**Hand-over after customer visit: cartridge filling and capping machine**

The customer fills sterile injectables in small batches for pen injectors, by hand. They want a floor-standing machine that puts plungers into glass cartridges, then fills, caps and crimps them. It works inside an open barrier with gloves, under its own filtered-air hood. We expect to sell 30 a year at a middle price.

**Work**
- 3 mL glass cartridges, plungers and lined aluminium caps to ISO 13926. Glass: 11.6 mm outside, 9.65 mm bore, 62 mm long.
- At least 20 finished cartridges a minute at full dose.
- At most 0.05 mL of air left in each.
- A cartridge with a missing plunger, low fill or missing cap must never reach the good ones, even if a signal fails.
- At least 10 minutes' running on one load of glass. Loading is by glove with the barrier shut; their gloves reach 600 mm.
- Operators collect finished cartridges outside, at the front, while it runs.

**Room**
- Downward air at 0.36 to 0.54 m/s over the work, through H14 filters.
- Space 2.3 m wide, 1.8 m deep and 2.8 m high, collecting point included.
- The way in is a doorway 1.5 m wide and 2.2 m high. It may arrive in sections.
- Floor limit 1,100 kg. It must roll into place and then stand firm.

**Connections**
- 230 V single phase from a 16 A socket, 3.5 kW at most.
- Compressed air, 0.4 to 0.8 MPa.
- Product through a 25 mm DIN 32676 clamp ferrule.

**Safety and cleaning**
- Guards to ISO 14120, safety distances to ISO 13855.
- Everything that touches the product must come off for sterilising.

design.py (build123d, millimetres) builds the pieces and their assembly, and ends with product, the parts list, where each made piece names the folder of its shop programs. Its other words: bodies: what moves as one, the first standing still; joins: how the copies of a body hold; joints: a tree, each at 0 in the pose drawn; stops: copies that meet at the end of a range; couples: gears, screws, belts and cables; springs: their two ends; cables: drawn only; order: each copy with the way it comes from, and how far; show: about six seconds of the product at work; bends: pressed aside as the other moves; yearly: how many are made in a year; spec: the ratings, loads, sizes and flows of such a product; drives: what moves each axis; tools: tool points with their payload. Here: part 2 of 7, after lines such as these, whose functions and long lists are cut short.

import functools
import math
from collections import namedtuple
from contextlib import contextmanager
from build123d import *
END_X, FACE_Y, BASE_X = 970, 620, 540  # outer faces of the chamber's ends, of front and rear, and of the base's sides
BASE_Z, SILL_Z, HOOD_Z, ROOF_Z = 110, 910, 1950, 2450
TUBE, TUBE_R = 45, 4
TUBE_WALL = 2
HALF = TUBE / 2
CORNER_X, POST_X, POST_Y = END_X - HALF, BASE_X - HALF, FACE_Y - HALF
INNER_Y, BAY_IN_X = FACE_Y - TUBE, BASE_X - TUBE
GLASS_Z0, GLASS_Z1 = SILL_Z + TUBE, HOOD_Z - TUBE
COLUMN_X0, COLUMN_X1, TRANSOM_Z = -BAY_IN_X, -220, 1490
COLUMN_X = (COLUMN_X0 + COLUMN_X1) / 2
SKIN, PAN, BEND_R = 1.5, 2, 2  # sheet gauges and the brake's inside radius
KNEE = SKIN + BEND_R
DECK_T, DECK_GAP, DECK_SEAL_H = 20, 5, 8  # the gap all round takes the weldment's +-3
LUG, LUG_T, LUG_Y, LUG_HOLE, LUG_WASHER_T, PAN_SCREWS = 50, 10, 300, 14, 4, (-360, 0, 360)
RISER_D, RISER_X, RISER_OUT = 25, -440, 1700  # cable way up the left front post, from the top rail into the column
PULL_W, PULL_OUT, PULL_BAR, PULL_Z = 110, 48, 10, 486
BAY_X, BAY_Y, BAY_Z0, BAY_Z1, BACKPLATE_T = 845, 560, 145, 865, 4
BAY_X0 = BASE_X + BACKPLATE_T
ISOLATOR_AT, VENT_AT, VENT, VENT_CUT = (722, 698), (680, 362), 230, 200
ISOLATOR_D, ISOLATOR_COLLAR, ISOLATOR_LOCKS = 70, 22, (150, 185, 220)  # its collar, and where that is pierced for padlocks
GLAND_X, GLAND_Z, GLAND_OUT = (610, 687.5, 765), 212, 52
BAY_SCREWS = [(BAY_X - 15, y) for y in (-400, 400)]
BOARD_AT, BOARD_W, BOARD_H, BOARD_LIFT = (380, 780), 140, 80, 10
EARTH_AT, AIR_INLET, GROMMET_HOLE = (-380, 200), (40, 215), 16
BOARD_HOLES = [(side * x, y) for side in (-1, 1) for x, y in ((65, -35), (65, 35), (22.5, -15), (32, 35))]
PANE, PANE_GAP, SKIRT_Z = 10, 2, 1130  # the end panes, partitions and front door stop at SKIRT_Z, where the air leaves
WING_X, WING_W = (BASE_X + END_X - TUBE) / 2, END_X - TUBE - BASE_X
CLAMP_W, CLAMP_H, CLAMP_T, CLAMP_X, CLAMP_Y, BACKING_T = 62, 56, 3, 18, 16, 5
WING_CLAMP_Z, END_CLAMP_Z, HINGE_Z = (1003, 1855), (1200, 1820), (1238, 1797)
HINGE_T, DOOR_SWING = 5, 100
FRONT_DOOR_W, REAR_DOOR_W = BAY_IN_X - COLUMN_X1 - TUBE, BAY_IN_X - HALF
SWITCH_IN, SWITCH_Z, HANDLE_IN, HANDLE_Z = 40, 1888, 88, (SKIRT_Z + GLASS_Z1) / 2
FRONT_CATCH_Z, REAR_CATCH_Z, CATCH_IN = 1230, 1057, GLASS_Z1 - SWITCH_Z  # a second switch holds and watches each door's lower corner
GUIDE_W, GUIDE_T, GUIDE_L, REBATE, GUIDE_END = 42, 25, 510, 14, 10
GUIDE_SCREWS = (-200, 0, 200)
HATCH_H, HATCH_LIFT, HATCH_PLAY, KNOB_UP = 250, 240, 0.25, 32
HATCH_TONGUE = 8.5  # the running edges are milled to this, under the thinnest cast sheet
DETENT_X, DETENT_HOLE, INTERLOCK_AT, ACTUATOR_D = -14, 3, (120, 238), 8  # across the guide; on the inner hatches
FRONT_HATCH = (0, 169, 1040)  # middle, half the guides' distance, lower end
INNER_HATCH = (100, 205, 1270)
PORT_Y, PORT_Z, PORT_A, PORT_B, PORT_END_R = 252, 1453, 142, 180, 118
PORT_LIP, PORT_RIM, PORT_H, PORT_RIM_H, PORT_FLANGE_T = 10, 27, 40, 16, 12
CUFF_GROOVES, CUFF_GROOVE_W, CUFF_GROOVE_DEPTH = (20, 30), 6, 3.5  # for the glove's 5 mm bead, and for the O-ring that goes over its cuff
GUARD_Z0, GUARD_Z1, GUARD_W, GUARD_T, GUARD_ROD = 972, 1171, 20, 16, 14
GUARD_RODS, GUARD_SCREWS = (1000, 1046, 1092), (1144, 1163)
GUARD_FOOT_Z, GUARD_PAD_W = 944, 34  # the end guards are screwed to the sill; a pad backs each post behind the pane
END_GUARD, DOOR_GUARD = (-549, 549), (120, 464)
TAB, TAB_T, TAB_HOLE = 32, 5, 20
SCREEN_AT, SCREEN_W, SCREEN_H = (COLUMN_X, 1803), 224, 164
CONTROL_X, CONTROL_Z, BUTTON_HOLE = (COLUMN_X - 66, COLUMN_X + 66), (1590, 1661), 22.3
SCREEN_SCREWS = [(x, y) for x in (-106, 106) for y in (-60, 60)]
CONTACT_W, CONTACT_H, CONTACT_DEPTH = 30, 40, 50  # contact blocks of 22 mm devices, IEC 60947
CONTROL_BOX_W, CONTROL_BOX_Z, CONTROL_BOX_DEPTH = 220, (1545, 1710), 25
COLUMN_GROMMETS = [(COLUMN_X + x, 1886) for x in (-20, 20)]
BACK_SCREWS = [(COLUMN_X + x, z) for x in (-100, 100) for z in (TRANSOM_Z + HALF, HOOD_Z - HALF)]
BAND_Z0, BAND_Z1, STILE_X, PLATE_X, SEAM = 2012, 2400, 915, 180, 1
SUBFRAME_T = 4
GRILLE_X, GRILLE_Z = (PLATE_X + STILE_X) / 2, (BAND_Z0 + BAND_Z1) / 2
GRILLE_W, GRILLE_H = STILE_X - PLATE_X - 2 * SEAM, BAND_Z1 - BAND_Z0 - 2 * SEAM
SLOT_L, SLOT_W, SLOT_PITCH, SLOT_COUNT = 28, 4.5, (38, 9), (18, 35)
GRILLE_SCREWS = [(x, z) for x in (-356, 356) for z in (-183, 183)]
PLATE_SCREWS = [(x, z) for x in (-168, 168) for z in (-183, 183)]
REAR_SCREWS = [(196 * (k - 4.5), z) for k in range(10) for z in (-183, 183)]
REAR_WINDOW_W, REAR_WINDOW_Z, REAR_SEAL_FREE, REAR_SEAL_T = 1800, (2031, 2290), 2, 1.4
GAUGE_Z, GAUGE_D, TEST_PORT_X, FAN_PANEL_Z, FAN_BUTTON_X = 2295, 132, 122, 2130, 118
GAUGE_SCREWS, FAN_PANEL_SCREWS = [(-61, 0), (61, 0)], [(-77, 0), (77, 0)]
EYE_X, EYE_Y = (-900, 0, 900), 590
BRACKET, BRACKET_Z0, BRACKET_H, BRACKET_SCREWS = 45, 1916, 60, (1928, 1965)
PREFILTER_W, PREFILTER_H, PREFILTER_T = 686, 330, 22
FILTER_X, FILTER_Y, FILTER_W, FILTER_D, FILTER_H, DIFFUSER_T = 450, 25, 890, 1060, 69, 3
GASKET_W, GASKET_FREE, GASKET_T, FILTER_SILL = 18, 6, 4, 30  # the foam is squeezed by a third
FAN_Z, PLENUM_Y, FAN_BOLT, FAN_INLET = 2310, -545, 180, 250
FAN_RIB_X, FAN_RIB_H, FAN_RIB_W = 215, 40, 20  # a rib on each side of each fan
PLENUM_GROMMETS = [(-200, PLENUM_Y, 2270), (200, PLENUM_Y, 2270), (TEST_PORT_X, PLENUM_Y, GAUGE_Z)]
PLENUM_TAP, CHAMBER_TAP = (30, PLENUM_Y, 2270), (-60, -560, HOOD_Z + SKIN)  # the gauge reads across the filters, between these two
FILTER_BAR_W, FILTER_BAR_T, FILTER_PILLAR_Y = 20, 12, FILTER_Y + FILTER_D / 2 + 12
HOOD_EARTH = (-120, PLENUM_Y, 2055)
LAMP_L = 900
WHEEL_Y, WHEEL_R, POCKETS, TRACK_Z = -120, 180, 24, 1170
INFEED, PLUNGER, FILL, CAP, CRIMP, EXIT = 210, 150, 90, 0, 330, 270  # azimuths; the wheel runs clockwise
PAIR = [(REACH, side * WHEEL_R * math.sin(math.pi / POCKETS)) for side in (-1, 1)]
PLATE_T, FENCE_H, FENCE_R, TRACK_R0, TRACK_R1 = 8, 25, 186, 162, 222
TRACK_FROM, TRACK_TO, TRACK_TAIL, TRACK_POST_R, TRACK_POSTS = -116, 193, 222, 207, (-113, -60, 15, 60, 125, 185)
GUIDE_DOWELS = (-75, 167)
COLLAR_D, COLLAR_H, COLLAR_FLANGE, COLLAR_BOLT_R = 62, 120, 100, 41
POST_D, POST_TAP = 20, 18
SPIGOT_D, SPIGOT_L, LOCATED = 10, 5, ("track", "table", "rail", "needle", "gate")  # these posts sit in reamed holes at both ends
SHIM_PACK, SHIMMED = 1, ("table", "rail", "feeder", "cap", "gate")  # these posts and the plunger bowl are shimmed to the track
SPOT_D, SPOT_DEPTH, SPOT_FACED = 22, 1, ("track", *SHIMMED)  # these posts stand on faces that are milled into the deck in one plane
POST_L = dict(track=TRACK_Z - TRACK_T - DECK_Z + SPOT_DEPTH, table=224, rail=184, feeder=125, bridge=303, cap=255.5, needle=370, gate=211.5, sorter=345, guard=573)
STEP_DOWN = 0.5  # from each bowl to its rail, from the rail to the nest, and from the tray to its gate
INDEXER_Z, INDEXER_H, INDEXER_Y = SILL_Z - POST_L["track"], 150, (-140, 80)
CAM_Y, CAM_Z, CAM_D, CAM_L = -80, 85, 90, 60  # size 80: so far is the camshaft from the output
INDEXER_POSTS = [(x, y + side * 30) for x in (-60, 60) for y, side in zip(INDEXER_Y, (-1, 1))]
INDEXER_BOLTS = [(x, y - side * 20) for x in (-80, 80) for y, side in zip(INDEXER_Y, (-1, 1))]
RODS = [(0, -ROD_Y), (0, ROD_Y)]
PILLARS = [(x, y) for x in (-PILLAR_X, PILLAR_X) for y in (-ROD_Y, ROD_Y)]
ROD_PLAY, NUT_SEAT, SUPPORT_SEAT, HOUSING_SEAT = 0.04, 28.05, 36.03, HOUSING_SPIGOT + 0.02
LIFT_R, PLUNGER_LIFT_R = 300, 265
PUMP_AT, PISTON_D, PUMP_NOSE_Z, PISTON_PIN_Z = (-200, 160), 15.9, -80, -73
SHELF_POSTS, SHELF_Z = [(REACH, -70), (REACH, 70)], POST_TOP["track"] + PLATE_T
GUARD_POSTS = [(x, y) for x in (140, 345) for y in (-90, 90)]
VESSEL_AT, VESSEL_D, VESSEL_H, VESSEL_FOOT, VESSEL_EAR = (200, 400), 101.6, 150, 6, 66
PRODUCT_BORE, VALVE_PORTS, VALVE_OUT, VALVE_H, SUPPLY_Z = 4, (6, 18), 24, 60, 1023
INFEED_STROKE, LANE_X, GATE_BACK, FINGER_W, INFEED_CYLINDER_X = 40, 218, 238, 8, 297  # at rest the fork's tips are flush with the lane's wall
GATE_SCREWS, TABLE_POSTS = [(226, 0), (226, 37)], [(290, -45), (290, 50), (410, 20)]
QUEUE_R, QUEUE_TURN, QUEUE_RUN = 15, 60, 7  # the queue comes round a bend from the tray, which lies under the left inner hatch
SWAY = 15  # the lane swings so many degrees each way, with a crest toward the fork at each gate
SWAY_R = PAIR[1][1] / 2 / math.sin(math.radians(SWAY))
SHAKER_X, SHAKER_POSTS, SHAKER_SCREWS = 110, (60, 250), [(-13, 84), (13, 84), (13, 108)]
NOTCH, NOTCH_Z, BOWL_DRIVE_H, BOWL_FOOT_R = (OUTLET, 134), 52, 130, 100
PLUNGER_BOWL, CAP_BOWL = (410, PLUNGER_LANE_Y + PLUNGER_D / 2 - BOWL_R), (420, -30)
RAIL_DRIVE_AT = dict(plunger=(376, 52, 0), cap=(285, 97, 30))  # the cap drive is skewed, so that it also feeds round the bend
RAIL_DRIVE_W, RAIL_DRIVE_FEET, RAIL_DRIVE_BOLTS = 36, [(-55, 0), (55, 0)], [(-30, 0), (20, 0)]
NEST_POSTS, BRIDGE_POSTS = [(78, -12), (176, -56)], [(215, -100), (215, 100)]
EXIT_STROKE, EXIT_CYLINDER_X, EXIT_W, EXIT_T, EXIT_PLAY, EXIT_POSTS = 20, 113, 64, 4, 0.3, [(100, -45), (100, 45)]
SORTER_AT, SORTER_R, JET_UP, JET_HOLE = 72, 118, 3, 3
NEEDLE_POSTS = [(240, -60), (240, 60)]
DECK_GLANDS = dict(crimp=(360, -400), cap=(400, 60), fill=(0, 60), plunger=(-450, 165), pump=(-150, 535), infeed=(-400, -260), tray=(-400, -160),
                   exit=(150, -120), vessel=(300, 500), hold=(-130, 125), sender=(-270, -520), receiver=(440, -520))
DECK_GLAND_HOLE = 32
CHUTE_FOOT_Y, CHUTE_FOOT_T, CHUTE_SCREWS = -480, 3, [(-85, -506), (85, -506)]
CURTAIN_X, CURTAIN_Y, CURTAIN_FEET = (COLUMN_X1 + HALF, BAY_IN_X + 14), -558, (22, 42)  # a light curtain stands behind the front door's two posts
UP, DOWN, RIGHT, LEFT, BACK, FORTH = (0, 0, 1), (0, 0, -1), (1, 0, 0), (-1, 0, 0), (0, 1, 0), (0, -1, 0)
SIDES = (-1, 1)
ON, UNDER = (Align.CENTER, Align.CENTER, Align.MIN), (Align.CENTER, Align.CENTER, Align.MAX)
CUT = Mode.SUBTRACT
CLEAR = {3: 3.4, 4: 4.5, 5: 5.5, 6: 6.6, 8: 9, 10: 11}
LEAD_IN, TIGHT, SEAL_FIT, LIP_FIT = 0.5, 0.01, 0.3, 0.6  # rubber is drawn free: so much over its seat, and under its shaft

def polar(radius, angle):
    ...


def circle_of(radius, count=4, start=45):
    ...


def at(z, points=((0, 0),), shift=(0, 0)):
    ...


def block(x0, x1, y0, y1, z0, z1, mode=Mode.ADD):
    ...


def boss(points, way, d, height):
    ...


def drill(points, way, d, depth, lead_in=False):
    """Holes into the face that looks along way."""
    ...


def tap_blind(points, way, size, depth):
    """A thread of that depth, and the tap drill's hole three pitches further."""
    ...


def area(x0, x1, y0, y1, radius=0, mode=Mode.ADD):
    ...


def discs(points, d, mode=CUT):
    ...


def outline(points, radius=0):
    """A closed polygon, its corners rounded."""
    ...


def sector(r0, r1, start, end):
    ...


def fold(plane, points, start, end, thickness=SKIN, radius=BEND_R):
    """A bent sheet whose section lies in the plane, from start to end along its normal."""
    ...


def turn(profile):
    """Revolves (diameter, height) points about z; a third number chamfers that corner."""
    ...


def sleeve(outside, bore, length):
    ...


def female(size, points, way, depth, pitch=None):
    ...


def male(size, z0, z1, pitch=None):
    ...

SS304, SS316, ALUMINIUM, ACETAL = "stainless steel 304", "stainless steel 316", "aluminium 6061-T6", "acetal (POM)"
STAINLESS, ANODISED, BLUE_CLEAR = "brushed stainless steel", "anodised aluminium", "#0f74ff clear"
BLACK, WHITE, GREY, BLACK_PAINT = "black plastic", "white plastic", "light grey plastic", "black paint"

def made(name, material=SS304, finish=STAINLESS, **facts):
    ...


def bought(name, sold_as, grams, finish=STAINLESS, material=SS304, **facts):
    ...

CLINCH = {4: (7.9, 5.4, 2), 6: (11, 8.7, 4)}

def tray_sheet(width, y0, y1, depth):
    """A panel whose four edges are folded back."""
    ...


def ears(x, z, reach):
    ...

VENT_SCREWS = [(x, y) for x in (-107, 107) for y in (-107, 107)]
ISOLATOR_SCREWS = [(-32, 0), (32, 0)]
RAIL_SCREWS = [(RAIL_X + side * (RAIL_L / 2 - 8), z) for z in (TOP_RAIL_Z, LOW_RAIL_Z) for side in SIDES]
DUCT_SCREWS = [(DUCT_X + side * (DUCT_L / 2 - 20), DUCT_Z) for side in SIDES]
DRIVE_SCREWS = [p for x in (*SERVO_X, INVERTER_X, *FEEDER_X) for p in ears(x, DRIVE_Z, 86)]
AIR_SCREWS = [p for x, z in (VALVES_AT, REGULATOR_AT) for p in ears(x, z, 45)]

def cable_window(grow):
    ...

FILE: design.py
@made("Backplate")
def make_backplate():
    with BuildPart() as part:
        with BuildSketch():
            area(-INNER_Y - 15, INNER_Y + 15, BAY_Z0 - 15, BAY_Z1 + 15, 5)
            add(cable_window(0), mode=CUT)
            discs([AIR_INLET], GROMMET_HOLE)
            discs([EARTH_AT], 4)
            discs([*RAIL_SCREWS, *DUCT_SCREWS, *DRIVE_SCREWS, *AIR_SCREWS], 4)
            discs([(BOARD_AT[0] + x, BOARD_AT[1] + y) for x, y in BOARD_HOLES], 3)
        extrude(amount=BACKPLATE_T)
    return part.part


@bought("Edge strip", "edge protection strip for 4 mm sheet, EPDM, 1.95 m", 60, "black rubber", "rubber EPDM")
def make_edge_strip():
    with BuildPart() as part:
        for grow, z, height in ((0.6, -BACKPLATE_T - 1.5, 1.5), (0, -BACKPLATE_T, BACKPLATE_T), (6, 0, 1.5)):
            extrude(Pos(0, 0, z) * cable_window(grow), amount=height)
        extrude(cable_window(-1.5), amount=2 * BACKPLATE_T, both=True, mode=CUT)
    return part.part


@made("Bay shell")
def make_bay_shell():
    with BuildPart() as part:
        fold(Plane.YZ, [(-BAY_Y, BAY_Z1 - SKIN), (-BAY_Y, BAY_Z0), (BAY_Y, BAY_Z0), (BAY_Y, BAY_Z1 - SKIN)], BAY_X0, BAY_X)
        with BuildSketch(Plane.XZ):  # the filter fan in front, its outlet behind
            with Locations(VENT_AT):
                Rectangle(VENT_CUT, VENT_CUT)
                discs(VENT_SCREWS, CLEAR[4], Mode.ADD)
        extrude(amount=BAY_Y, both=True, mode=CUT)
        with BuildSketch(Plane.XZ.offset(BAY_Y)):
            with Locations(ISOLATOR_AT):
                Circle(26)
                discs(ISOLATOR_SCREWS, CLEAR[4], Mode.ADD)
            discs([(x, GLAND_Z) for x in GLAND_X], BUTTON_HOLE, Mode.ADD)
        extrude(amount=-SKIN, mode=CUT)
        drill(at(BAY_Z0, BAY_SCREWS), DOWN, CLEAR[4], SKIN)
    return part.part


@made("Bay roof")
def make_bay_roof():
    with BuildPart() as part:
        with BuildSketch():
            area(BAY_X0, BAY_X, -BAY_Y, BAY_Y)
            discs(BAY_SCREWS, CLEAR[4])
        extrude(amount=SKIN)
    return part.part


@made("Bay cover")
def make_bay_cover():
    with BuildPart() as part:
        tray_sheet(2 * (BAY_Y - SKIN - 0.5), BAY_Z0 + SKIN, BAY_Z1 - SKIN, 28)
        for z, way in ((BAY_Z0 + SKIN, FORTH), (BAY_Z1 - SKIN, BACK)):
            drill([(y, z, x - BAY_X) for x, y in BAY_SCREWS], way, CLINCH[4][1], SKIN)
    return part.part


# ================================================================ glazing; panes stand in x and y (height above the floor), their outer face at z = 0
def oval(offset):
    """The glove port's outline, of four arcs."""
    a, b, r = PORT_A + offset, PORT_B + offset, PORT_END_R + offset
    centre = ((b - r) ** 2 - (a - r) ** 2) / (2 * (a - r))
    x, y = Vector(0, b - r).add(Vector(centre, b - r).normalized() * r).to_tuple()[:2]
    arcs = [((x, -y), (a, 0), (x, y)), ((x, y), (0, b), (-x, y)), ((-x, y), (-a, 0), (-x, -y)), ((-x, -y), (0, -b), (x, -y))]
    return Face(Wire([Edge.make_three_point_arc(*arc) for arc in arcs]))


PORT_SCREWS = [(side * x, end * y) for x, y in ((141, 82), (68, 179)) for side in SIDES for end in SIDES]


def pane_clamp_holes(half, heights):
    discs([(side * (half - CLAMP_X), z + end * CLAMP_Y) for side in SIDES for z in heights for end in SIDES], CLEAR[5])


def guide_screws(hatch):
    middle, half, z = hatch
    return [(middle + side * (half + GUIDE_W / 2 - 12), z + GUIDE_L / 2 + up) for side in SIDES for up in GUIDE_SCREWS]


def hatch_opening(hatch):
    middle, half, z = hatch
    area(middle - half + 34, middle + half - 34, z + 35, z + HATCH_H - 15, 10, CUT)
    discs(guide_screws(hatch), CLEAR[5])


def guard_screws(posts):
    return [(x, z) for x in posts for z in GUARD_SCREWS]


def wing_pane(hatch=False, supply=False):
    with BuildPart() as part:
        with BuildSketch():
            area(PANE_GAP - WING_W / 2, WING_W / 2 - PANE_GAP, GLASS_Z0 + PANE_GAP, GLASS_Z1 - PANE_GAP, 2)
            pane_clamp_holes(WING_W / 2, WING_CLAMP_Z)
            if hatch:
                hatch_opening(FRONT_HATCH)
            if supply:
                discs([(0, SUPPLY_Z)], BUTTON_HOLE)
        extrude(amount=-PANE)
    return part.part


@made("Front pane", "acrylic", BLUE_CLEAR)
def make_front_pane():
    return wing_pane(hatch=True)


@made("Rear pane", "acrylic", BLUE_CLEAR)
def make_rear_pane():
    return wing_pane()


@made("Supply pane", "acrylic", BLUE_CLEAR)
def make_supply_pane():  # the product comes in through it
    return wing_pane(supply=True)


INTERLOCK = (INNER_HATCH[0] + INTERLOCK_AT[0], INNER_HATCH[2] + GUIDE_END + INTERLOCK_AT[1])


def cross_pane(gloves):
    with BuildPart() as part:
        with BuildSketch():
            area(PANE_GAP - INNER_Y, INNER_Y - PANE_GAP, SKIRT_Z, GLASS_Z1 - PANE_GAP, 2)
            pane_clamp_holes(INNER_Y, END_CLAMP_Z)
            discs(guard_screws(END_GUARD), CLEAR[5])
            if gloves:
                with Locations((-PORT_Y, PORT_Z), (PORT_Y, PORT_Z)):
                    add(oval(0), mode=CUT)
                    discs(PORT_SCREWS, CLEAR[4])
            else:
                hatch_opening(INNER_HATCH)
                discs([INTERLOCK], 12)  # M12 x 1
        extrude(amount=-PANE)
    return part.part


@made("End pane", "acrylic", BLUE_CLEAR)
def make_end_pane():
    return cross_pane(gloves=True)


@made("Partition", "acrylic", BLUE_CLEAR)
def make_partition():
    return cross_pane(gloves=False)


def door(width, z0, catch_z, guard):
    """Hinged at x = 0, and reaching toward -x."""
    with BuildPart() as part:
        with BuildSketch():
            area(PANE_GAP - width, -PANE_GAP, z0, GLASS_Z1 - PANE_GAP, 2)
            discs([(-CLAMP_X, z + end * CLAMP_Y) for z in HINGE_Z for end in SIDES], CLEAR[5])
            discs([(SWITCH_IN - width + side * 15, SWITCH_Z) for side in SIDES], CLEAR[4])
            discs(ears(CATCH_IN - width, catch_z, 15), CLEAR[4])
            if guard:
                discs(guard_screws([x - BAY_IN_X for x in DOOR_GUARD]), CLEAR[5])
            discs(ears(HANDLE_IN - width, HANDLE_Z, PULL_W / 2), CLEAR[4])
        extrude(amount=PANE / 2, both=True)
    return part.part


@made("Front door", "acrylic", BLUE_CLEAR)
def make_front_door():
    return door(FRONT_DOOR_W, SKIRT_Z, FRONT_CATCH_Z, guard=True)


@made("Rear door", "acrylic", BLUE_CLEAR)
def make_rear_door():
    return door(REAR_DOOR_W, GLASS_Z0 + PANE_GAP, REAR_CATCH_Z, guard=False)


WINDOW_SCREWS = [(x, z) for x in (COLUMN_X0 + TAB_HOLE, COLUMN_X1 - TAB_HOLE) for z in (GLASS_Z0 + TAB_HOLE, TRANSOM_Z - TAB_HOLE)]


@made("Column window", "acrylic", BLUE_CLEAR)
def make_column_window():
    with BuildPart() as part:
        with BuildSketch():
            area(COLUMN_X0 + PANE_GAP, COLUMN_X1 - PANE_GAP, GLASS_Z0 + PANE_GAP, TRANSOM_Z - PANE_GAP, 2)
            discs(WINDOW_SCREWS, CLEAR[5])
        extrude(amount=-PANE)
    return part.part


def hatch_pane(half, interlocked):
    with BuildPart() as part:
        with BuildSketch():
            edge = half - GUIDE_W / 2 + REBATE - 0.3
            area(-edge, edge, 0, HATCH_H, 6)
            discs([(0, KNOB_UP)], 5)
            discs([(side * (half + DETENT_X), GUIDE_L / 2 - GUIDE_END - HATCH_LIFT) for side in SIDES], DETENT_HOLE)
            if interlocked:
                discs([INTERLOCK_AT], ACTUATOR_D)
        extrude(amount=PANE)
        for side in SIDES:
            block(side * (edge - REBATE - 1), side * half, -1, HATCH_H + 1, HATCH_TONGUE, PANE, CUT)
    return part.part


@made("Front hatch", "acrylic", BLUE_CLEAR)
def make_front_hatch():
    return hatch_pane(FRONT_HATCH[1], interlocked=False)


@made("Inner hatch", "acrylic", BLUE_CLEAR)
def make_inner_hatch():
    return hatch_pane(INNER_HATCH[1], interlocked=True)


@made("Hatch guide", ACETAL, BLACK)
def make_hatch_guide():
    with BuildPart() as part:
        block(-GUIDE_W / 2, GUIDE_W / 2, -GUIDE_L / 2, GUIDE_L / 2, 0, GUIDE_T)
        with BuildSketch():  # the rebate's ends stop the hatch
            area(-GUIDE_W, REBATE - GUIDE_W / 2, GUIDE_END - GUIDE_L / 2, GUIDE_L / 2 - GUIDE_END, 5)
        extrude(amount=HATCH_TONGUE + 2 * HATCH_PLAY, mode=CUT)
        tap_blind([(GUIDE_W / 2 - 12, y, 0) for y in GUIDE_SCREWS], DOWN, 5, 17)
        drill([(DETENT_X, 0, GUIDE_T)], UP, 6, GUIDE_T)
    return part.part


def ball_plunger(size, length, ball, out):
    """Its nose is z = 0, and its ball stands out below."""
    with BuildPart() as part:
        turn([(0, 0), (size, 0, 0.1 * size), (size, length, 0.1 * size), (0, length)])
        with Locations((0, 0, ball / 2 - out)):
            Sphere(ball / 2)
        block(-size, size, -0.08 * size, 0.08 * size, length - 0.25 * size, length, CUT)
    return part.part


@bought("Hatch detent", "spring ball plunger M6 x 14 with locking patch, stainless, 11 to 18 N", 2, threads=male(6, 0, 14))
def make_hatch_detent():  # drawn pressed in by the shut hatch; two hold an open one with about 60 N against its 12
    return ball_plunger(6, 14, 3.5, HATCH_PLAY)


@bought("Hatch switch", "coded magnetic safety switch M12 x 1, 24 V, two channels", 30, threads=male(12, 0, -30, 1))
def make_hatch_switch():
    with BuildPart() as part:
        turn([(0, -35), (10, -35), (10, -30), (12, -30), (12, 0, LEAD_IN), (0, 0)])
    return part.part


@bought("Hatch magnet", "coded actuator magnet 8 x 9", 3, BLACK, "PA6")
def make_hatch_magnet():
    return sleeve(ACTUATOR_D - 0.1, 0, 9)


@bought("Knob", "ball knob 22 with M5 stud, stainless", 45, threads=male(5, 0, -9.5))
def make_knob():
    with BuildPart() as part:
        turn([(0, -9.5), (5, -9.5), (5, 0), (12, 0), (10, 12), (0, 12)])
        with Locations((0, 0, 19)):
            Sphere(11)
    return part.part


@made("Clamp plate")
def make_clamp_plate():
    with BuildPart() as part:
        with BuildSketch():
            RectangleRounded(CLAMP_W, CLAMP_H, 4)
            with GridLocations(2 * CLAMP_X, 2 * CLAMP_Y, 2, 2):
                Circle(CLEAR[5] / 2, mode=CUT)
        extrude(amount=CLAMP_T)
    return part.part


@made("Backing plate")
def make_backing_plate():
    with BuildPart() as part:
        with BuildSketch():
            RectangleRounded(26, CLAMP_H, 4)
            discs(ears(0, 0, CLAMP_Y), 5)
        extrude(amount=BACKING_T)
    return part.part


HINGE = "stainless butt hinge 56 x 56 with 100 degree stop"


@bought("Hinge leaf", HINGE, 65)
def make_hinge_leaf():
    with BuildPart() as part:
        block(0, 28, -28, 28, 0, HINGE_T)
        boss([(0, -28, HINGE_T)], BACK, 9, 56)
        drill([(0, 12, HINGE_T)], BACK, 19, 24)
        boss([(0, -28, HINGE_T)], BACK, 5, 56)
        drill(at(HINGE_T, ears(CLAMP_X, 0, CLAMP_Y)), UP, CLEAR[5], HINGE_T)
    return part.part


@bought("Hinge flap", HINGE, 55)
def make_hinge_flap():
    with BuildPart() as part:
        block(-28, -4.8, -28, 28, 0, HINGE_T)
        with BuildSketch(Plane.XZ):
            with Locations((0, HINGE_T)):
                Circle(4.5)
                add(sector(3, 9, DOOR_SWING - math.degrees(math.asin(HINGE_T / 9)), 200))  # this lug meets the post
                Circle(2.53, mode=CUT)
        extrude(amount=11.95, both=True)
        drill(at(HINGE_T, ears(-CLAMP_X, 0, CLAMP_Y)), UP, CLEAR[5], HINGE_T)
    return part.part


SWITCH_HOLES = [(-15, 0), (15, 0)]


@bought("Door switch", "coded magnetic safety switch 24 V with holding magnet, two channels", 70, BLACK, "PA6")
def make_door_switch():  # stands 1 clear of its magnet when the door is on its stops
    with BuildPart() as part:
        block(-24, 24, -9.5, 12, -26, 0)
        drill(at(0, SWITCH_HOLES), UP, CLEAR[4], 26)
    return part.part


@bought("Door magnet", "coded actuator magnet", 30, BLACK, "PA6", threads=female(4, at(0, SWITCH_HOLES), UP, 9))
def make_door_magnet():
    with BuildPart() as part:
        block(-24, 24, -9, 9, -10, 0)
        drill(at(0, SWITCH_HOLES), UP, 4, 9)
    return part.part


@made("Glove ring", "HDPE", WHITE)
def make_glove_ring():
    with BuildPart() as part:
        extrude(oval(PORT_RIM), amount=PORT_RIM_H)
        extrude(oval(PORT_LIP), amount=PORT_H)
        extrude(oval(0), amount=PORT_H, mode=CUT)
        with BuildSketch(*(Plane.XY.offset(z) for z in CUFF_GROOVES)):
            add(oval(PORT_RIM))
            add(oval(PORT_LIP - CUFF_GROOVE_DEPTH), mode=CUT)
        extrude(amount=CUFF_GROOVE_W, mode=CUT)
        tap_blind(at(0, PORT_SCREWS), DOWN, 4, 10)
    return part.part


@made("Glove flange", "HDPE", WHITE)
def make_glove_flange():
    with BuildPart() as part:
        extrude(oval(PORT_RIM), amount=PORT_FLANGE_T)
        extrude(oval(0), amount=PORT_FLANGE_T, mode=CUT)
        drill(at(0, PORT_SCREWS), DOWN, CLEAR[4], PORT_FLANGE_T)
    return part.part


def guard_post(footed):
    with BuildPart() as part:
        block(-GUARD_W / 2, GUARD_W / 2, GUARD_FOOT_Z - 9 if footed else GUARD_Z0, GUARD_Z1, 0, GUARD_T)
        tap_blind([(0, z, 0) for z in GUARD_SCREWS], DOWN, 5, 11)
        if footed:
            drill([(0, GUARD_FOOT_Z, 0)], DOWN, CLEAR[5], GUARD_T)
    return part.part


@made("Guard post")
def make_guard_post():
    return guard_post(footed=False)


@made("End guard post")
def make_end_guard_post():
    return guard_post(footed=True)


@made("Guard pad")
def make_guard_pad():
    with BuildPart() as part:
        with BuildSketch():
            area(-GUARD_PAD_W / 2, GUARD_PAD_W / 2, GUARD_SCREWS[0] - 12, GUARD_Z1, 4)
            discs(guard_screws([0]), CLEAR[5])
        extrude(amount=-CLAMP_T)
    return part.part


@made("Long guard rod")
def make_long_guard_rod():
    return sleeve(GUARD_ROD, 0, END_GUARD[1] - END_GUARD[0] - GUARD_W)


@made("Short guard rod")
def make_short_guard_rod():
    return sleeve(GUARD_ROD, 0, DOOR_GUARD[1] - DOOR_GUARD[0] - GUARD_W)


# ================================================================ control column and panel units; the panel's face is z = 0
@made("Control panel")
def make_control_panel():
    with BuildPart() as part:
        with BuildSketch():
            area(COLUMN_X0, COLUMN_X1, TRANSOM_Z + TUBE, GLASS_Z1)
            with Locations(SCREEN_AT):
                Rectangle(192, 138, mode=CUT)  # the screen's standard cut-out
                discs(SCREEN_SCREWS, CLEAR[4])
            discs([(x, z) for x in CONTROL_X for z in CONTROL_Z], BUTTON_HOLE)
        extrude(amount=-SKIN)
    return part.part


@made("Control back")
def make_control_back():
    with BuildPart() as part:
        with BuildSketch():
            area(COLUMN_X0 - 12, COLUMN_X1 + 12, TRANSOM_Z + 10, HOOD_Z - 10, 4)
            area(COLUMN_X0 - 12, COLUMN_X0 + 30, GLASS_Z1 - 1, HOOD_Z, mode=CUT)
            area(COLUMN_X - CONTROL_BOX_W / 2 + 5, COLUMN_X + CONTROL_BOX_W / 2 - 5, CONTROL_BOX_Z[0] + 5, CONTROL_BOX_Z[1] - 5, 4, CUT)
            discs(BACK_SCREWS, CLEAR[4])
            discs(COLUMN_GROMMETS, GROMMET_HOLE)  # to the lamps and door switches
        extrude(amount=SKIN)
    return part.part


@made("Control box")
def make_control_box():  # leaves 66 behind the panel for the contact blocks and their wires
    with BuildPart() as part:
        tray_sheet(CONTROL_BOX_W, *CONTROL_BOX_Z, CONTROL_BOX_DEPTH)
    return part.part


def display(width, height, body, glass, screws):
    with BuildPart() as part:
        with BuildSketch():
            RectangleRounded(width, height, 5)
        extrude(amount=8)
        block(-body[0] / 2, body[0] / 2, -body[1] / 2, body[1] / 2, -30, 0)
        block(-glass[0] / 2, glass[0] / 2, -glass[1] / 2, glass[1] / 2, 6, 8, CUT)
        drill(at(0, screws), DOWN, 4, 7)
    return part.part


def slab(width, height, z0, z1):
    with BuildPart() as part:
        block(-width / 2, width / 2, -height / 2, height / 2, z0, z1)
    return part.part


TOUCHSCREEN, FAN_PANEL, GAUGE = "touch panel 8 inch, 24 V 10 W", "fan controller with display, 230 V, 0-10 V output", "differential pressure gauge 0-500 Pa"


@bought("Touchscreen", TOUCHSCREEN, 600, "#14141c plastic", "ABS", threads=female(4, at(0, SCREEN_SCREWS), DOWN, 7))
def make_touchscreen():
    return display(SCREEN_W, SCREEN_H, (191, 137), (172, 100), SCREEN_SCREWS)


@bought("Touchscreen glass", TOUCHSCREEN, 80, "#7fbdf2 plastic", "glass")
def make_touchscreen_glass():
    return slab(172, 100, 6, 7.5)


@bought("Fan controller", FAN_PANEL, 300, "#9cc8f0 plastic", "ABS", threads=female(4, at(0, FAN_PANEL_SCREWS), DOWN, 7))
def make_fan_controller():
    return display(166, 100, (139, 79), (112, 64), FAN_PANEL_SCREWS)


@bought("Fan controller glass", FAN_PANEL, 30, "#8a90a8 plastic", "glass")
def make_fan_controller_glass():
    return slab(112, 64, 6, 7.5)


@bought("Gauge", GAUGE, 480, "#55585e paint", "aluminium A380", threads=female(4, at(0, GAUGE_SCREWS), DOWN, 7))
def make_gauge():
    with BuildPart() as part:
        turn([(0, -40), (112, -40), (112, 0), (GAUGE_D, 0), (GAUGE_D, 14, 3), (114, 14), (114, 8), (0, 8)])
        drill(at(0, GAUGE_SCREWS), DOWN, 4, 7)
    return part.part


@bought("Gauge dial", GAUGE, 30, "#dfe2f0 plastic", "acrylic")
def make_gauge_dial():
    with BuildPart() as part:
        boss(at(8), UP, 114, 3)
        with BuildSketch(Plane.XY.offset(11)):
            with Locations((0, -35)), PolarLocations(62, 11, 55, 77):
                Rectangle(9, 1.2)
        extrude(amount=-0.5, mode=CUT)
        block(-0.8, 0.8, -35, 24, 11, 12)
    return part.part


BARREL, BARREL_THREAD = [(0, -36), (20, -36), (20, -12), (22, -12), (22, 0)], male(22, 0, -12, 1.5)  # 22 mm panel devices, IEC 60947


def push_button():
    with BuildPart() as part:
        turn([*BARREL, (30, 0), (30, 12, 1.5), (24, 12), (24, 20, 1.5), (0, 20)])
    return part.part


@bought("Green button", "push button 22 mm, green, 24 V, 2 NO", 35, "#12b074 plastic", "PA6", threads=BARREL_THREAD)
def make_green_button():
    return push_button()


@bought("Red button", "push button 22 mm, red, 24 V, 1 NC", 35, "#d0203a plastic", "PA6", threads=BARREL_THREAD)
def make_red_button():
    return push_button()


@bought("Selector", "selector switch 22 mm, 24 V, two positions", 40, BLACK, "PA6", threads=BARREL_THREAD)
def make_selector():
    with BuildPart() as part:
        turn([*BARREL, (30, 0), (30, 11, 1.5), (0, 11)])
        with Locations((0, 0, 11)):
            Box(7, 30, 14, rotation=(0, 0, -45), align=ON)
    return part.part


@bought("Emergency stop", "emergency stop button 22 mm, 24 V, 2 NC", 60, "#e02a48 plastic", "PA6", threads=BARREL_THREAD)
def make_emergency_stop():
    with BuildPart() as part:
        turn([*BARREL, (29, 0), (29, 12), (22, 12), (22, 18), (42, 20), (42, 30, 3), (0, 32)])
    return part.part


@bought("Contact block", "clip-on carrier with contact blocks for a 22 mm device, 24 V", 25, "dark grey plastic", "PA6")
def make_contact_block():
    with BuildPart() as part:
        block(-CONTACT_W / 2, CONTACT_W / 2, -CONTACT_H / 2, CONTACT_H / 2, -CONTACT_DEPTH, -26)
        drill(at(-26), UP, 20, 10)
    return part.part


@bought("Stop collar", "emergency stop legend plate 60 mm", 5, "#e8c21a plastic", "PA6")
def make_stop_collar():
    return sleeve(60, BUTTON_HOLE, 2)


@bought("Panel nut", "lock nut M22 x 1.5", 4, BLACK, "PA6", threads=female(22, at(0), DOWN, 6, 1.5))
def make_panel_nut():
    with BuildPart() as part:
        with BuildSketch():
            RegularPolygon(13.5, 6, major_radius=False)
            Circle(11, mode=CUT)
        extrude(amount=6)
    return part.part


@bought("Test port", "bulkhead clamp ferrule 50.5 with blank cap and clamp", 380, threads=BARREL_THREAD)
def make_test_port():
    with BuildPart() as part:
        turn([*BARREL, (38, 0), (38, 26), (50.5, 29), (64, 29, 2), (64, 45, 2), (44, 45), (44, 42), (0, 42)])
        block(28, 46, -12, 12, 31, 43)
        boss([(39, -20, 37)], BACK, 8, 58)
        block(26, 52, 32, 46, 35, 39)
        drill(at(-36), DOWN, 10, 62)
    return part.part


def grommet(sheet, hole=GROMMET_HOLE, bore=10):
    with BuildPart() as part:
        turn([(bore, -sheet - 3), (hole - 1, -sheet - 3), (hole + 1.2, -sheet), (hole, -sheet), (hole, 0), (hole + 4, 0), (hole + 4, 2, 1), (bore, 2)])
    return part.part


@bought("Grommet", "grommet 10 x 16 x 1.5, EPDM", 1, "black rubber", "rubber EPDM")
def make_grommet():
    return grommet(SKIN)


@bought("Hose grommet", "grommet 4 x 16 x 1.5, EPDM", 1, "black rubber", "rubber EPDM")
def make_hose_grommet():
    return grommet(SKIN, bore=4)


@bought("Thick grommet", "grommet 10 x 16 x 4, EPDM", 1, "black rubber", "rubber EPDM")
def make_thick_grommet():
    return grommet(BACKPLATE_T)


@bought("Riser grommet", "grommet 20 x 25 x 2, EPDM", 2, "black rubber", "rubber EPDM")
def make_riser_grommet():
    return grommet(TUBE_WALL, RISER_D, 20)


@bought("Mains socket", "circular mains inlet socket M22, 230 V 16 A, live, neutral and earth", 40, BLACK, "PA6", threads=BARREL_THREAD)
def make_mains_socket():
    with BuildPart() as part:
        turn([(0, -12), (22, -12), (22, 0), (28, 0), (28, GLAND_OUT, 3), (20, GLAND_OUT), (20, GLAND_OUT - 18), (0, GLAND_OUT - 18)])
        with BuildSketch():
            RegularPolygon(14.5, 6, major_radius=False)
        extrude(amount=6)
        boss(at(GLAND_OUT - 18, circle_of(5, 3, 90)), UP, 2.5, 12)
    return part.part

@bought("Cable gland", "cable gland M22 x 1.5, black", 20, BLACK, "PA6", threads=BARREL_THREAD)
def make_cable_gland():
    with BuildPart() as part:
        turn([(12, -12), (22, -12), (22, 0), (28, 0), (28, GLAND_OUT, 5), (12, GLAND_OUT)])
        for z, height in ((0, 6), (20, 18)):
            with BuildSketch(Plane.XY.offset(z)):
                RegularPolygon(14.5, 6, major_radius=False)
                Circle(6, mode=CUT)
            extrude(amount=height)
    return part.part


ISOLATOR = "main isolator 230 V 25 A, lockable"


@bought("Isolator", ISOLATOR, 200, "#e8c21a plastic", "PA6", threads=female(4, at(0, ISOLATOR_SCREWS), DOWN, 7))
def make_isolator():
    with BuildPart() as part:
        with BuildSketch():
            RectangleRounded(78, 78, 5)
        extrude(amount=10)
        boss(at(10), UP, ISOLATOR_D, ISOLATOR_COLLAR - 10)
        for angle in ISOLATOR_LOCKS:
            drill([(*polar(ISOLATOR_D / 2, angle), ISOLATOR_COLLAR - 6)], (*polar(1, angle), 0), 8, 12)
        boss(at(0), DOWN, 50, 60)
        drill(at(0, ISOLATOR_SCREWS), DOWN, 4, 7)
    return part.part


@bought("Isolator handle", ISOLATOR, 40, "#c81c14 plastic", "PA6")
def make_isolator_handle():
    with BuildPart() as part:
        turn([(0, ISOLATOR_COLLAR), (ISOLATOR_D, ISOLATOR_COLLAR), (ISOLATOR_D, ISOLATOR_COLLAR + 6, 2), (0, ISOLATOR_COLLAR + 6)])
        with BuildSketch(Plane.XY.offset(ISOLATOR_COLLAR + 6)):
            SlotOverall(ISOLATOR_D - 6, 14)
        extrude(amount=18)
    return part.part


def vent(depth):
    with BuildPart() as part:
        with BuildSketch():
            RectangleRounded(VENT, VENT, 6)
        extrude(amount=10)
        block(1 - VENT_CUT / 2, VENT_CUT / 2 - 1, 1 - VENT_CUT / 2, VENT_CUT / 2 - 1, -depth, 0)
        with BuildSketch(Plane.XY.offset(10)):
            with GridLocations(1, 12, 1, 17):
                Rectangle(196, 6)
        extrude(amount=-14, mode=CUT)
        drill(at(-depth), DOWN, 170, depth - 2)
        drill(at(0, VENT_SCREWS), DOWN, 4, 7)
    return part.part


@bought("Filter fan", "cabinet filter fan 230 V 20 W, 105 m3/h", 900, "#dfeaea plastic", "ABS", threads=female(4, at(0, VENT_SCREWS), DOWN, 7))
def make_filter_fan():
    return vent(75)


@bought("Outlet filter", "cabinet outlet filter", 300, "#dfeaea plastic", "ABS", threads=female(4, at(0, VENT_SCREWS), DOWN, 7))
def make_outlet_filter():
    return vent(20)


# ================================================================ filter hood
BRACKET_X = END_X - HALF


def hood_channel(z, band_z):
    """The floor or the roof, with a band folded along front and rear."""
    points = [(-FACE_Y, band_z), (-FACE_Y, z), (FACE_Y, z), (FACE_Y, band_z)]
    fold(Plane.YZ, points if band_z > z else points[::-1], KNEE - END_X, END_X - KNEE)
    block(SKIN - END_X, END_X - SKIN, KNEE + 2 - FACE_Y, FACE_Y - KNEE - 2, z, z + math.copysign(SKIN, band_z - z))


@made("Hood floor")
def make_hood_floor():
    with BuildPart() as part:
        hood_channel(HOOD_Z, BAND_Z0)
        with BuildSketch(Plane.XY.offset(HOOD_Z)):
            with Locations((-FILTER_X, FILTER_Y), (FILTER_X, FILTER_Y)):
                RectangleRounded(FILTER_W - 2 * FILTER_SILL, FILTER_D - 2 * FILTER_SILL, 10)
            discs([(-POST_X, -POST_Y), CHAMBER_TAP[:2]], GROMMET_HOLE, Mode.ADD)
        extrude(amount=SKIN, mode=CUT)
        for side in SIDES:
            drill([(end * BRACKET_X, side * FACE_Y, BRACKET_SCREWS[1]) for end in SIDES], (0, side, 0), CLEAR[6], SKIN)
    return part.part


@made("Hood roof")
def make_hood_roof():
    with BuildPart() as part:
        hood_channel(ROOF_Z, BAND_Z1)
        drill([(x, side * EYE_Y, ROOF_Z) for x in EYE_X for side in SIDES], UP, CLEAR[10], SKIN)
    return part.part


@made("Hood end")
def make_hood_end():
    with BuildPart() as part:
        fold(Plane.XY, [(STILE_X, -FACE_Y), (END_X, -FACE_Y), (END_X, FACE_Y), (STILE_X, FACE_Y)], BAND_Z0 + SEAM, BAND_Z1 - SEAM)
        block(END_X - SKIN, END_X, KNEE + 1 - FACE_Y, FACE_Y - KNEE - 1, HOOD_Z, ROOF_Z)
        drill([(END_X, side * POST_Y, BRACKET_SCREWS[1]) for side in SIDES], RIGHT, CLINCH[6][1], SKIN)
    return part.part


def subframe(front):
    """Backs the hood's removable panels; its outer face is z = 0."""
    with BuildPart() as part:
        with BuildSketch():
            area(KNEE + 0.5 - END_X, END_X - KNEE - 0.5, HOOD_Z + KNEE + 0.5, ROOF_Z - KNEE - 0.5)
            discs([(side * BRACKET_X, BRACKET_SCREWS[1]) for side in SIDES], 6)
            if front:
                with Locations((-GRILLE_X, GRILLE_Z), (GRILLE_X, GRILLE_Z)):
                    Rectangle(PREFILTER_W + 1, PREFILTER_H + 1, mode=CUT)
                    discs(GRILLE_SCREWS, 4)
                area(-160, 160, GRILLE_Z - 175, GRILLE_Z + 175, 5, CUT)
            else:  # its window ends under the fan deck, which is welded to it all along
                area(-REAR_WINDOW_W / 2, REAR_WINDOW_W / 2, *REAR_WINDOW_Z, 5, CUT)
            with Locations((0, GRILLE_Z)):
                discs(PLATE_SCREWS if front else REAR_SCREWS, 4)
        extrude(amount=-SUBFRAME_T)
    return part.part


@made("Front subframe")
def make_front_subframe():
    return subframe(front=True)


@made("Rear subframe")
def make_rear_subframe():
    return subframe(front=False)


@made("Grille")
def make_grille():
    slots = [Wire.make_rect(SLOT_L, SLOT_W, Plane(spot.position)) for spot in GridLocations(*SLOT_PITCH, *SLOT_COUNT).local_locations]
    with BuildPart() as part:
        extrude(Face(Wire.make_rect(GRILLE_W, GRILLE_H), slots), amount=SKIN, dir=DOWN)
        drill(at(0, GRILLE_SCREWS), UP, CLEAR[4], SKIN)
    return part.part


@made("Instrument plate")
def make_instrument_plate():
    with BuildPart() as part:
        with BuildSketch():
            with Locations((0, GRILLE_Z)):
                Rectangle(2 * (PLATE_X - SEAM), GRILLE_H)
                discs(PLATE_SCREWS, CLEAR[4])
            with Locations((0, GAUGE_Z)):
                Circle(56.5, mode=CUT)
                discs(GAUGE_SCREWS, CLEAR[4])
            with Locations((0, FAN_PANEL_Z)):
                Rectangle(140, 80, mode=CUT)
                discs(FAN_PANEL_SCREWS, CLEAR[4])
            discs([(side * x, z) for side in SIDES for x, z in ((TEST_PORT_X, GAUGE_Z), (FAN_BUTTON_X, FAN_PANEL_Z))], BUTTON_HOLE)
        extrude(amount=-SKIN)
    return part.part


@made("Hood rear panel")
def make_hood_rear_panel():
    with BuildPart() as part:
        with BuildSketch():
            Rectangle(2 * (STILE_X - SEAM), GRILLE_H)
            discs(REAR_SCREWS, CLEAR[4])
        extrude(amount=-SKIN)
    return part.part


@bought("Rear panel seal", "closed-cell foam sealing tape 18 x 2, 4.4 m", 25, "black rubber", "foam")
def make_rear_panel_seal():  # drawn free
    with BuildPart() as part:
        with BuildSketch():
            Rectangle(2 * (STILE_X - SEAM), GRILLE_H)
            Rectangle(2 * (STILE_X - SEAM - GASKET_W), GRILLE_H - 2 * GASKET_W, mode=CUT)
            discs(REAR_SCREWS, CLEAR[4])
        extrude(amount=REAR_SEAL_FREE)
    return part.part


FAN_BOLTS = circle_of(FAN_BOLT * math.sqrt(2))


@made("Fan deck")
def make_fan_deck():  # parts the suction side from the plenum over the filters
    with BuildPart() as part:
        rear, top = FACE_Y - SKIN - SUBFRAME_T, FAN_Z + SKIN
        fold(Plane.YZ, [(rear, top), (PLENUM_Y, top), (PLENUM_Y, HOOD_Z + SKIN)], SKIN - END_X, END_X - SKIN)
        for side in SIDES:
            drill([(side * FILTER_X, FILTER_Y, top)], UP, FAN_INLET, SKIN)
            drill(at(top, FAN_BOLTS, (side * FILTER_X, FILTER_Y)), UP, CLINCH[6][1], SKIN)
        drill([*PLENUM_GROMMETS, PLENUM_TAP], FORTH, GROMMET_HOLE, SKIN)
        drill([HOOD_EARTH], FORTH, CLINCH[4][1], SKIN)
    return part.part


@made("Fan rib")
def make_fan_rib():  # carries the fans from the plenum's front wall to the rear subframe
    with BuildPart() as part:
        fold(Plane.XZ, [(0, 0), (0, FAN_RIB_H), (-FAN_RIB_W, FAN_RIB_H)], SKIN + SUBFRAME_T - FACE_Y, -PLENUM_Y - KNEE)
    return part.part


@made("Prefilter rail")
def make_prefilter_rail():
    with BuildPart() as part:
        depth = PREFILTER_T - SUBFRAME_T + SKIN + BEND_R
        fold(Plane.YZ, [(-SKIN, 0), (-SKIN, -depth), (16, -depth)], -PREFILTER_W / 2, PREFILTER_W / 2)
    return part.part


@made("Lifting bar")
def make_lifting_bar():  # welded to the roof and to both end walls
    with BuildPart() as part:
        block(SKIN - END_X, END_X - SKIN, -20, 20, -15, 0)
        drill([(x, 0, 0) for x in EYE_X], UP, 10, 15)
    return part.part


@made("Corner bracket")
def make_corner_bracket():
    with BuildPart() as part:
        fold(Plane.XY, [(-BRACKET, -PAN), (PAN, -PAN), (PAN, BRACKET)], BRACKET_Z0, BRACKET_Z0 + BRACKET_H, PAN)
        drill([(-HALF, -PAN, z) for z in BRACKET_SCREWS], FORTH, CLEAR[6], PAN)
        drill([(PAN, HALF, z) for z in BRACKET_SCREWS], RIGHT, CLEAR[6], PAN)
    return part.part


FILTER_Z, FILTER_TOP = HOOD_Z + SKIN + GASKET_T, HOOD_Z + SKIN + GASKET_T + FILTER_H


@made("Filter bar")
def make_filter_bar():  # hooks under a ledge in front, and one screw at the rear panel draws it down on its pillar
    with BuildPart() as part:
        block(-FILTER_BAR_W / 2, FILTER_BAR_W / 2, PLENUM_Y + 6, FILTER_PILLAR_Y + 11, 0, FILTER_BAR_T)
        drill([(0, FILTER_PILLAR_Y, FILTER_BAR_T)], UP, CLEAR[6], FILTER_BAR_T)
    return part.part


@made("Filter pillar")
def make_filter_pillar():  # its height sets the gasket's squeeze
    with BuildPart() as part:
        Box(20, 20, GASKET_T + FILTER_H, align=ON)
        tap_blind(at(GASKET_T + FILTER_H), UP, 6, 12)
    return part.part


@made("Filter ledge")
def make_filter_ledge():
    with BuildPart() as part:
        block(-40, 40, 0, 20, 0, 20)
    return part.part


@made("Filter stop")
def make_filter_stop():
    with BuildPart() as part:
        Box(2 * FILTER_X - FILTER_W - 1, 60, 20, align=ON)
    return part.part


@bought("Lifting eye", "eye bolt DIN 580 M10, A2", 110, threads=male(10, 0, -17))
def make_lifting_eye():  # for the hood alone; the whole machine is forked under its base
    with BuildPart() as part:
        turn([(0, -17), (10, -17), (10, 0), (25, 0), (25, 4), (16, 11), (0, 11)])
        with Locations((0, 0, 27)):
            Torus(17.5, 5, rotation=(90, 0, 0))
    return part.part


@bought("Prefilter", "panel prefilter G4, 686 x 330 x 22", 600, "#4a4a52 plastic", "PP")
def make_prefilter():
    with BuildPart() as part:
        block(-PREFILTER_W / 2, PREFILTER_W / 2, -PREFILTER_H / 2, PREFILTER_H / 2, -PREFILTER_T - BEND_R, 0)
        chamfer(part.faces().sort_by(Axis.Z)[0].edges(), BEND_R)
    return part.part


FILTER = "HEPA filter H14, mini-pleat, 890 x 1060 x 69, with foam gasket"


@bought("Filter", FILTER, 8400, WHITE, ALUMINIUM)
def make_filter():
    with BuildPart() as part:
        Box(FILTER_W, FILTER_D, FILTER_H, align=ON)
        for z0, z1 in ((0, 8), (FILTER_H - 8, FILTER_H)):
            block(22 - FILTER_W / 2, FILTER_W / 2 - 22, 22 - FILTER_D / 2, FILTER_D / 2 - 22, z0, z1, CUT)
    return part.part


@bought("Filter gasket", FILTER, 60, "black rubber", "foam")
def make_filter_gasket():  # drawn free
    with BuildPart() as part:
        with BuildSketch():
            Rectangle(FILTER_W, FILTER_D)
            Rectangle(FILTER_W - 2 * GASKET_W, FILTER_D - 2 * GASKET_W, mode=CUT)
        extrude(amount=GASKET_FREE)
    return part.part


@bought("Diffuser", "polyester diffuser membrane on a frame, 852 x 1022", 700, WHITE, ALUMINIUM)
def make_diffuser():  # lies inside the gasket
    x, y = FILTER_W / 2 - GASKET_W - 1, FILTER_D / 2 - GASKET_W - 1
    with BuildPart() as part:
        block(-x, x, -y, y, 0, DIFFUSER_T)
        block(20 - x, x - 20, 20 - y, y - 20, 1, DIFFUSER_T, CUT)
    return part.part


FAN = "EC motor with plug fan 355, 230 V 250 W, 1500 m3/h at 250 Pa"


@bought("Fan frame", FAN, 4200, "zinc steel", "galvanised steel DX51D")
def make_fan_frame():
    with BuildPart() as part:
        block(-200, 200, -200, 200, -3, 0)
        boss(at(0), DOWN, FAN_INLET - 6, 16)
        drill(at(0), UP, FAN_INLET - 10, 16)
        drill(at(0, FAN_BOLTS), UP, CLEAR[6], 3)
        boss(at(0, circle_of(192, 4, 0)), DOWN, 10, 180)
        block(-197, 197, -12, 12, -184, -180)
        block(-12, 12, -197, 197, -184, -180)
        boss(at(-180), UP, 110, 30)
        boss(at(-150), UP, 20, 50)
    return part.part


@bought("Impeller", FAN, 2300, BLACK, "PA6-GF30")
def make_impeller():
    with BuildPart() as part:
        turn([(20.1, -149.9), (355, -149.9), (355, -146), (104, -146), (96, -90), (0, -90), (0, -99.9), (20.1, -99.9)])
        turn([(FAN_INLET, -12), (FAN_INLET, -34), (355, -34), (355, -30), (FAN_INLET + 8, -30), (FAN_INLET + 8, -12)])
        with BuildSketch(Plane.XY.offset(-146)):
            with PolarLocations(142, 7):
                Rectangle(100, 3, rotation=-58)
        extrude(amount=112)
    return part.part


@bought("Lamp", "LED cleanroom luminaire 900 mm, 230 V 14 W", 450, WHITE, "PC")
def make_lamp():
    with BuildPart() as part:
        with BuildSketch(Plane.XZ):
            add(outline([(0, -15), (24, -15), (24, 15), (0, 15)], 4))
        extrude(amount=LAMP_L / 2, both=True)
        block(0, 2, -LAMP_L / 2 - 20, LAMP_L / 2 + 20, -10, 10)
        drill([(2, side * (LAMP_L / 2 + 10), 0) for side in SIDES], RIGHT, CLEAR[5], 2)
    return part.part


# ================================================================ deck and index drive
WHEEL = Pos(0, WHEEL_Y, 0)


def station(azimuth):
    return WHEEL * Rot(0, 0, azimuth)


def on_deck(frame, points):
    return [tuple((frame * Pos(x, y)).position)[:2] for x, y in points]


PUMPS = Pos(*PUMP_AT) * Rot(0, 0, 90)
LIFTS = dict(plunger=station(PLUNGER) * Pos(PLUNGER_LIFT_R, 0), needle=station(FILL) * Pos(LIFT_R, 0), pump=PUMPS * Pos(LIFT_R, 0), crimp=station(CRIMP) * Pos(LIFT_R, 0))
BOWLS = dict(plunger=station(PLUNGER) * Pos(*PLUNGER_BOWL), cap=station(CAP) * Pos(*CAP_BOWL))
BOWL_FEET = circle_of(BOWL_FOOT_R, 3, 60)
BOWL_BASES = dict(plunger=BOWLS["plunger"] * Rot(0, 0, -30), cap=BOWLS["cap"])
RAIL_DRIVES = {kind: Pos(x, y) * Rot(0, 0, skew) for kind, (x, y, skew) in RAIL_DRIVE_AT.items()}
RAIL_BOLTS = {kind: on_deck(frame, RAIL_DRIVE_BOLTS) for kind, frame in RAIL_DRIVES.items()}
SORTER = BOWLS["cap"] * Rot(0, 0, SORTER_AT) * Pos(SORTER_R, 0)
TRACK_BOLTS = [polar(TRACK_POST_R, a) for a in TRACK_POSTS]
TRACK_DOWELS = [polar(TRACK_POST_R, a) for a in GUIDE_DOWELS]
CRESTS = [Pos(LANE_X - SWAY_R, y) for x, y in PAIR]  # the centres of the infeed lane's arcs
TROUGH, QUEUE_BEND = CRESTS[0] * Pos(*polar(2 * SWAY_R, SWAY)), CRESTS[0] * Pos(*polar(SWAY_R + QUEUE_R, -SWAY))
GATE_MOUTH = QUEUE_BEND * Rot(0, 0, 180 + QUEUE_TURN) * Pos(QUEUE_R, QUEUE_RUN)
TRAY, TRAY_Z = station(INFEED) * GATE_MOUTH, TRACK_Z + STEP_DOWN - PLATE_T
SHAKER_FEET = [(SHAKER_X, y) for y in SHAKER_POSTS]
STANDING = dict(  # where the posts of each length stand
    track=on_deck(WHEEL, TRACK_BOLTS) + on_deck(PUMPS, SHELF_POSTS),
    table=on_deck(station(INFEED), TABLE_POSTS),
    rail=on_deck(station(PLUNGER), NEST_POSTS),
    feeder=on_deck(BOWL_BASES["cap"], BOWL_FEET) + on_deck(TRAY, SHAKER_FEET) + on_deck(station(PLUNGER) * RAIL_DRIVES["plunger"], RAIL_DRIVE_FEET),
    bridge=on_deck(station(PLUNGER), BRIDGE_POSTS),
    cap=on_deck(station(CAP) * RAIL_DRIVES["cap"], RAIL_DRIVE_FEET),
    needle=on_deck(station(FILL), NEEDLE_POSTS),
    gate=on_deck(station(EXIT), EXIT_POSTS),
    sorter=on_deck(SORTER, [(0, 0)]),
    guard=on_deck(PUMPS, GUARD_POSTS),
)
LUGS = [(side * (BAY_IN_X - LUG / 2), end * LUG_Y) for side in SIDES for end in SIDES]
VESSEL_EARS = [(0, -VESSEL_EAR), (0, VESSEL_EAR)]
CURTAIN_BOLTS = [(x, CURTAIN_Y + y) for x in CURTAIN_X for y in CURTAIN_FEET]
DECK_SIZE = 2 * (BASE_X - DECK_GAP), 2 * (INNER_Y - DECK_GAP)


@made("Deck")
def make_deck():  # faced on both sides, flat within 0.1; the seats of wheel, lifts and posts are cut in one set-up with its top
    with BuildPart() as part:
        with BuildSketch():
            RectangleRounded(*DECK_SIZE, 2)
            discs([(0, WHEEL_Y), *(p for lift in LIFTS.values() for p in on_deck(lift, RODS))], HOUSING_SEAT)
            discs(list(DECK_GLANDS.values()), DECK_GLAND_HOLE)
            for kind, points in STANDING.items():
                discs(points, SPIGOT_D if kind in LOCATED else CLEAR[6])
            discs(on_deck(WHEEL, INDEXER_POSTS), SPIGOT_D)
            discs([p for lift in LIFTS.values() for p in on_deck(lift, PILLARS)], CLEAR[6])
        extrude(amount=DECK_T)
        drill(at(DECK_T, [p for kind in SPOT_FACED for p in STANDING[kind]]), UP, SPOT_D, SPOT_DEPTH)
        threads = on_deck(WHEEL, circle_of(COLLAR_BOLT_R)) + on_deck(BOWL_BASES["plunger"], BOWL_FEET) + on_deck(Pos(*VESSEL_AT), VESSEL_EARS) + CHUTE_SCREWS + CURTAIN_BOLTS
        tap_blind(at(DECK_T, threads), UP, 6, 13)
        tap_blind(at(0, LUGS), DOWN, 8, 13)
    return part.part


@bought("Deck seal", "cleanroom silicone sealant on backing cord, 4.4 m", 200, "grey rubber", "silicone")
def make_deck_seal():  # fills the gap to the sills and wing floors, however wide it comes out
    with BuildPart() as part:
        with BuildSketch():
            Rectangle(2 * BASE_X + 1, 2 * INNER_Y)
            RectangleRounded(*DECK_SIZE, 2, mode=CUT)
        extrude(amount=-DECK_SEAL_H)
    return part.part


@bought("Shim pack", "laminated shim ring 10.2 x 20 x 2, stainless, peels in leaves of 0.05", 2)
def make_shim_pack():  # drawn peeled to the middle of its range: it sets a hand-over 1 up or down
    return sleeve(POST_D, SPIGOT_D + 0.2, SHIM_PACK)


def post(d, length, size=6, depth=POST_TAP):
    with BuildPart() as part:
        turn([(0, 0), (d, 0, LEAD_IN), (d, length, LEAD_IN), (0, length)])
        tap_blind(at(0), DOWN, size, depth)
        tap_blind(at(length), UP, size, depth)
    return part.part


def located_post(length):
    spigot, top = SPIGOT_D - 2 * TIGHT, length + SPIGOT_L
    with BuildPart() as part:
        turn([(0, -SPIGOT_L), (spigot, -SPIGOT_L, LEAD_IN), (spigot, 0), (POST_D, 0, LEAD_IN), (POST_D, length, LEAD_IN), (spigot, length), (spigot, top, LEAD_IN), (0, top)])
        tap_blind(at(-SPIGOT_L), DOWN, 6, POST_TAP + SPIGOT_L)
        tap_blind(at(top), UP, 6, POST_TAP + SPIGOT_L)
    return part.part


@made("Track post")
def make_track_post():
    return located_post(POST_L["track"])


@made("Table post")
def make_table_post():
    return located_post(POST_L["table"])


@made("Rail post")
def make_rail_post():
    return located_post(POST_L["rail"])


@made("Feeder post")
def make_feeder_post():
    return post(POST_D, POST_L["feeder"])


@made("Bridge post")
def make_bridge_post():
    return post(POST_D, POST_L["bridge"])


@made("Cap post")
def make_cap_post():
    return post(POST_D, POST_L["cap"])


@made("Needle post")
def make_needle_post():
    return located_post(POST_L["needle"])


@made("Gate post")
def make_gate_post():
    return located_post(POST_L["gate"])


@made("Pump guard post")
def make_pump_guard_post():
    return post(POST_D, POST_L["guard"])


@bought("Deck gland", "multi-cable grommet 32 mm, EPDM", 25, "black rubber", "rubber EPDM")
def make_deck_gland():  # a pierced membrane closes round each cable, and is drawn as one bore
    body = DECK_GLAND_HOLE + 2 * SEAL_FIT
    with BuildPart() as part:
        turn([(24, -DECK_T), (body, -DECK_T, 1), (body, 0), (42, 0), (42, 8, 3), (24, 8)])
    return part.part


@made("Indexer plate")
def make_indexer_plate():
    with BuildPart() as part:
        with BuildSketch():
            area(-100, 100, INDEXER_Y[0] - 48, INDEXER_Y[1] + 48, 10)
            discs(INDEXER_POSTS, SPIGOT_D)
            discs(INDEXER_BOLTS, CLEAR[8])
        extrude(amount=-PLATE_T)
    return part.part


INDEXER, GEARMOTOR = "roller-cam indexer gearbox 80DF, 12 stops, 90 degree index angle, 30 arcsec", "brake motor 0.37 kW, 3 x 230 V, spring-applied 24 V brake, with hollow-shaft worm gear 60:1"
GEARMOTOR_BOLTS = [(y + CAM_Y, z + CAM_Z) for y in (-26, 26) for z in (-56, 56)]
LIMITER_BOLTS = circle_of(42)
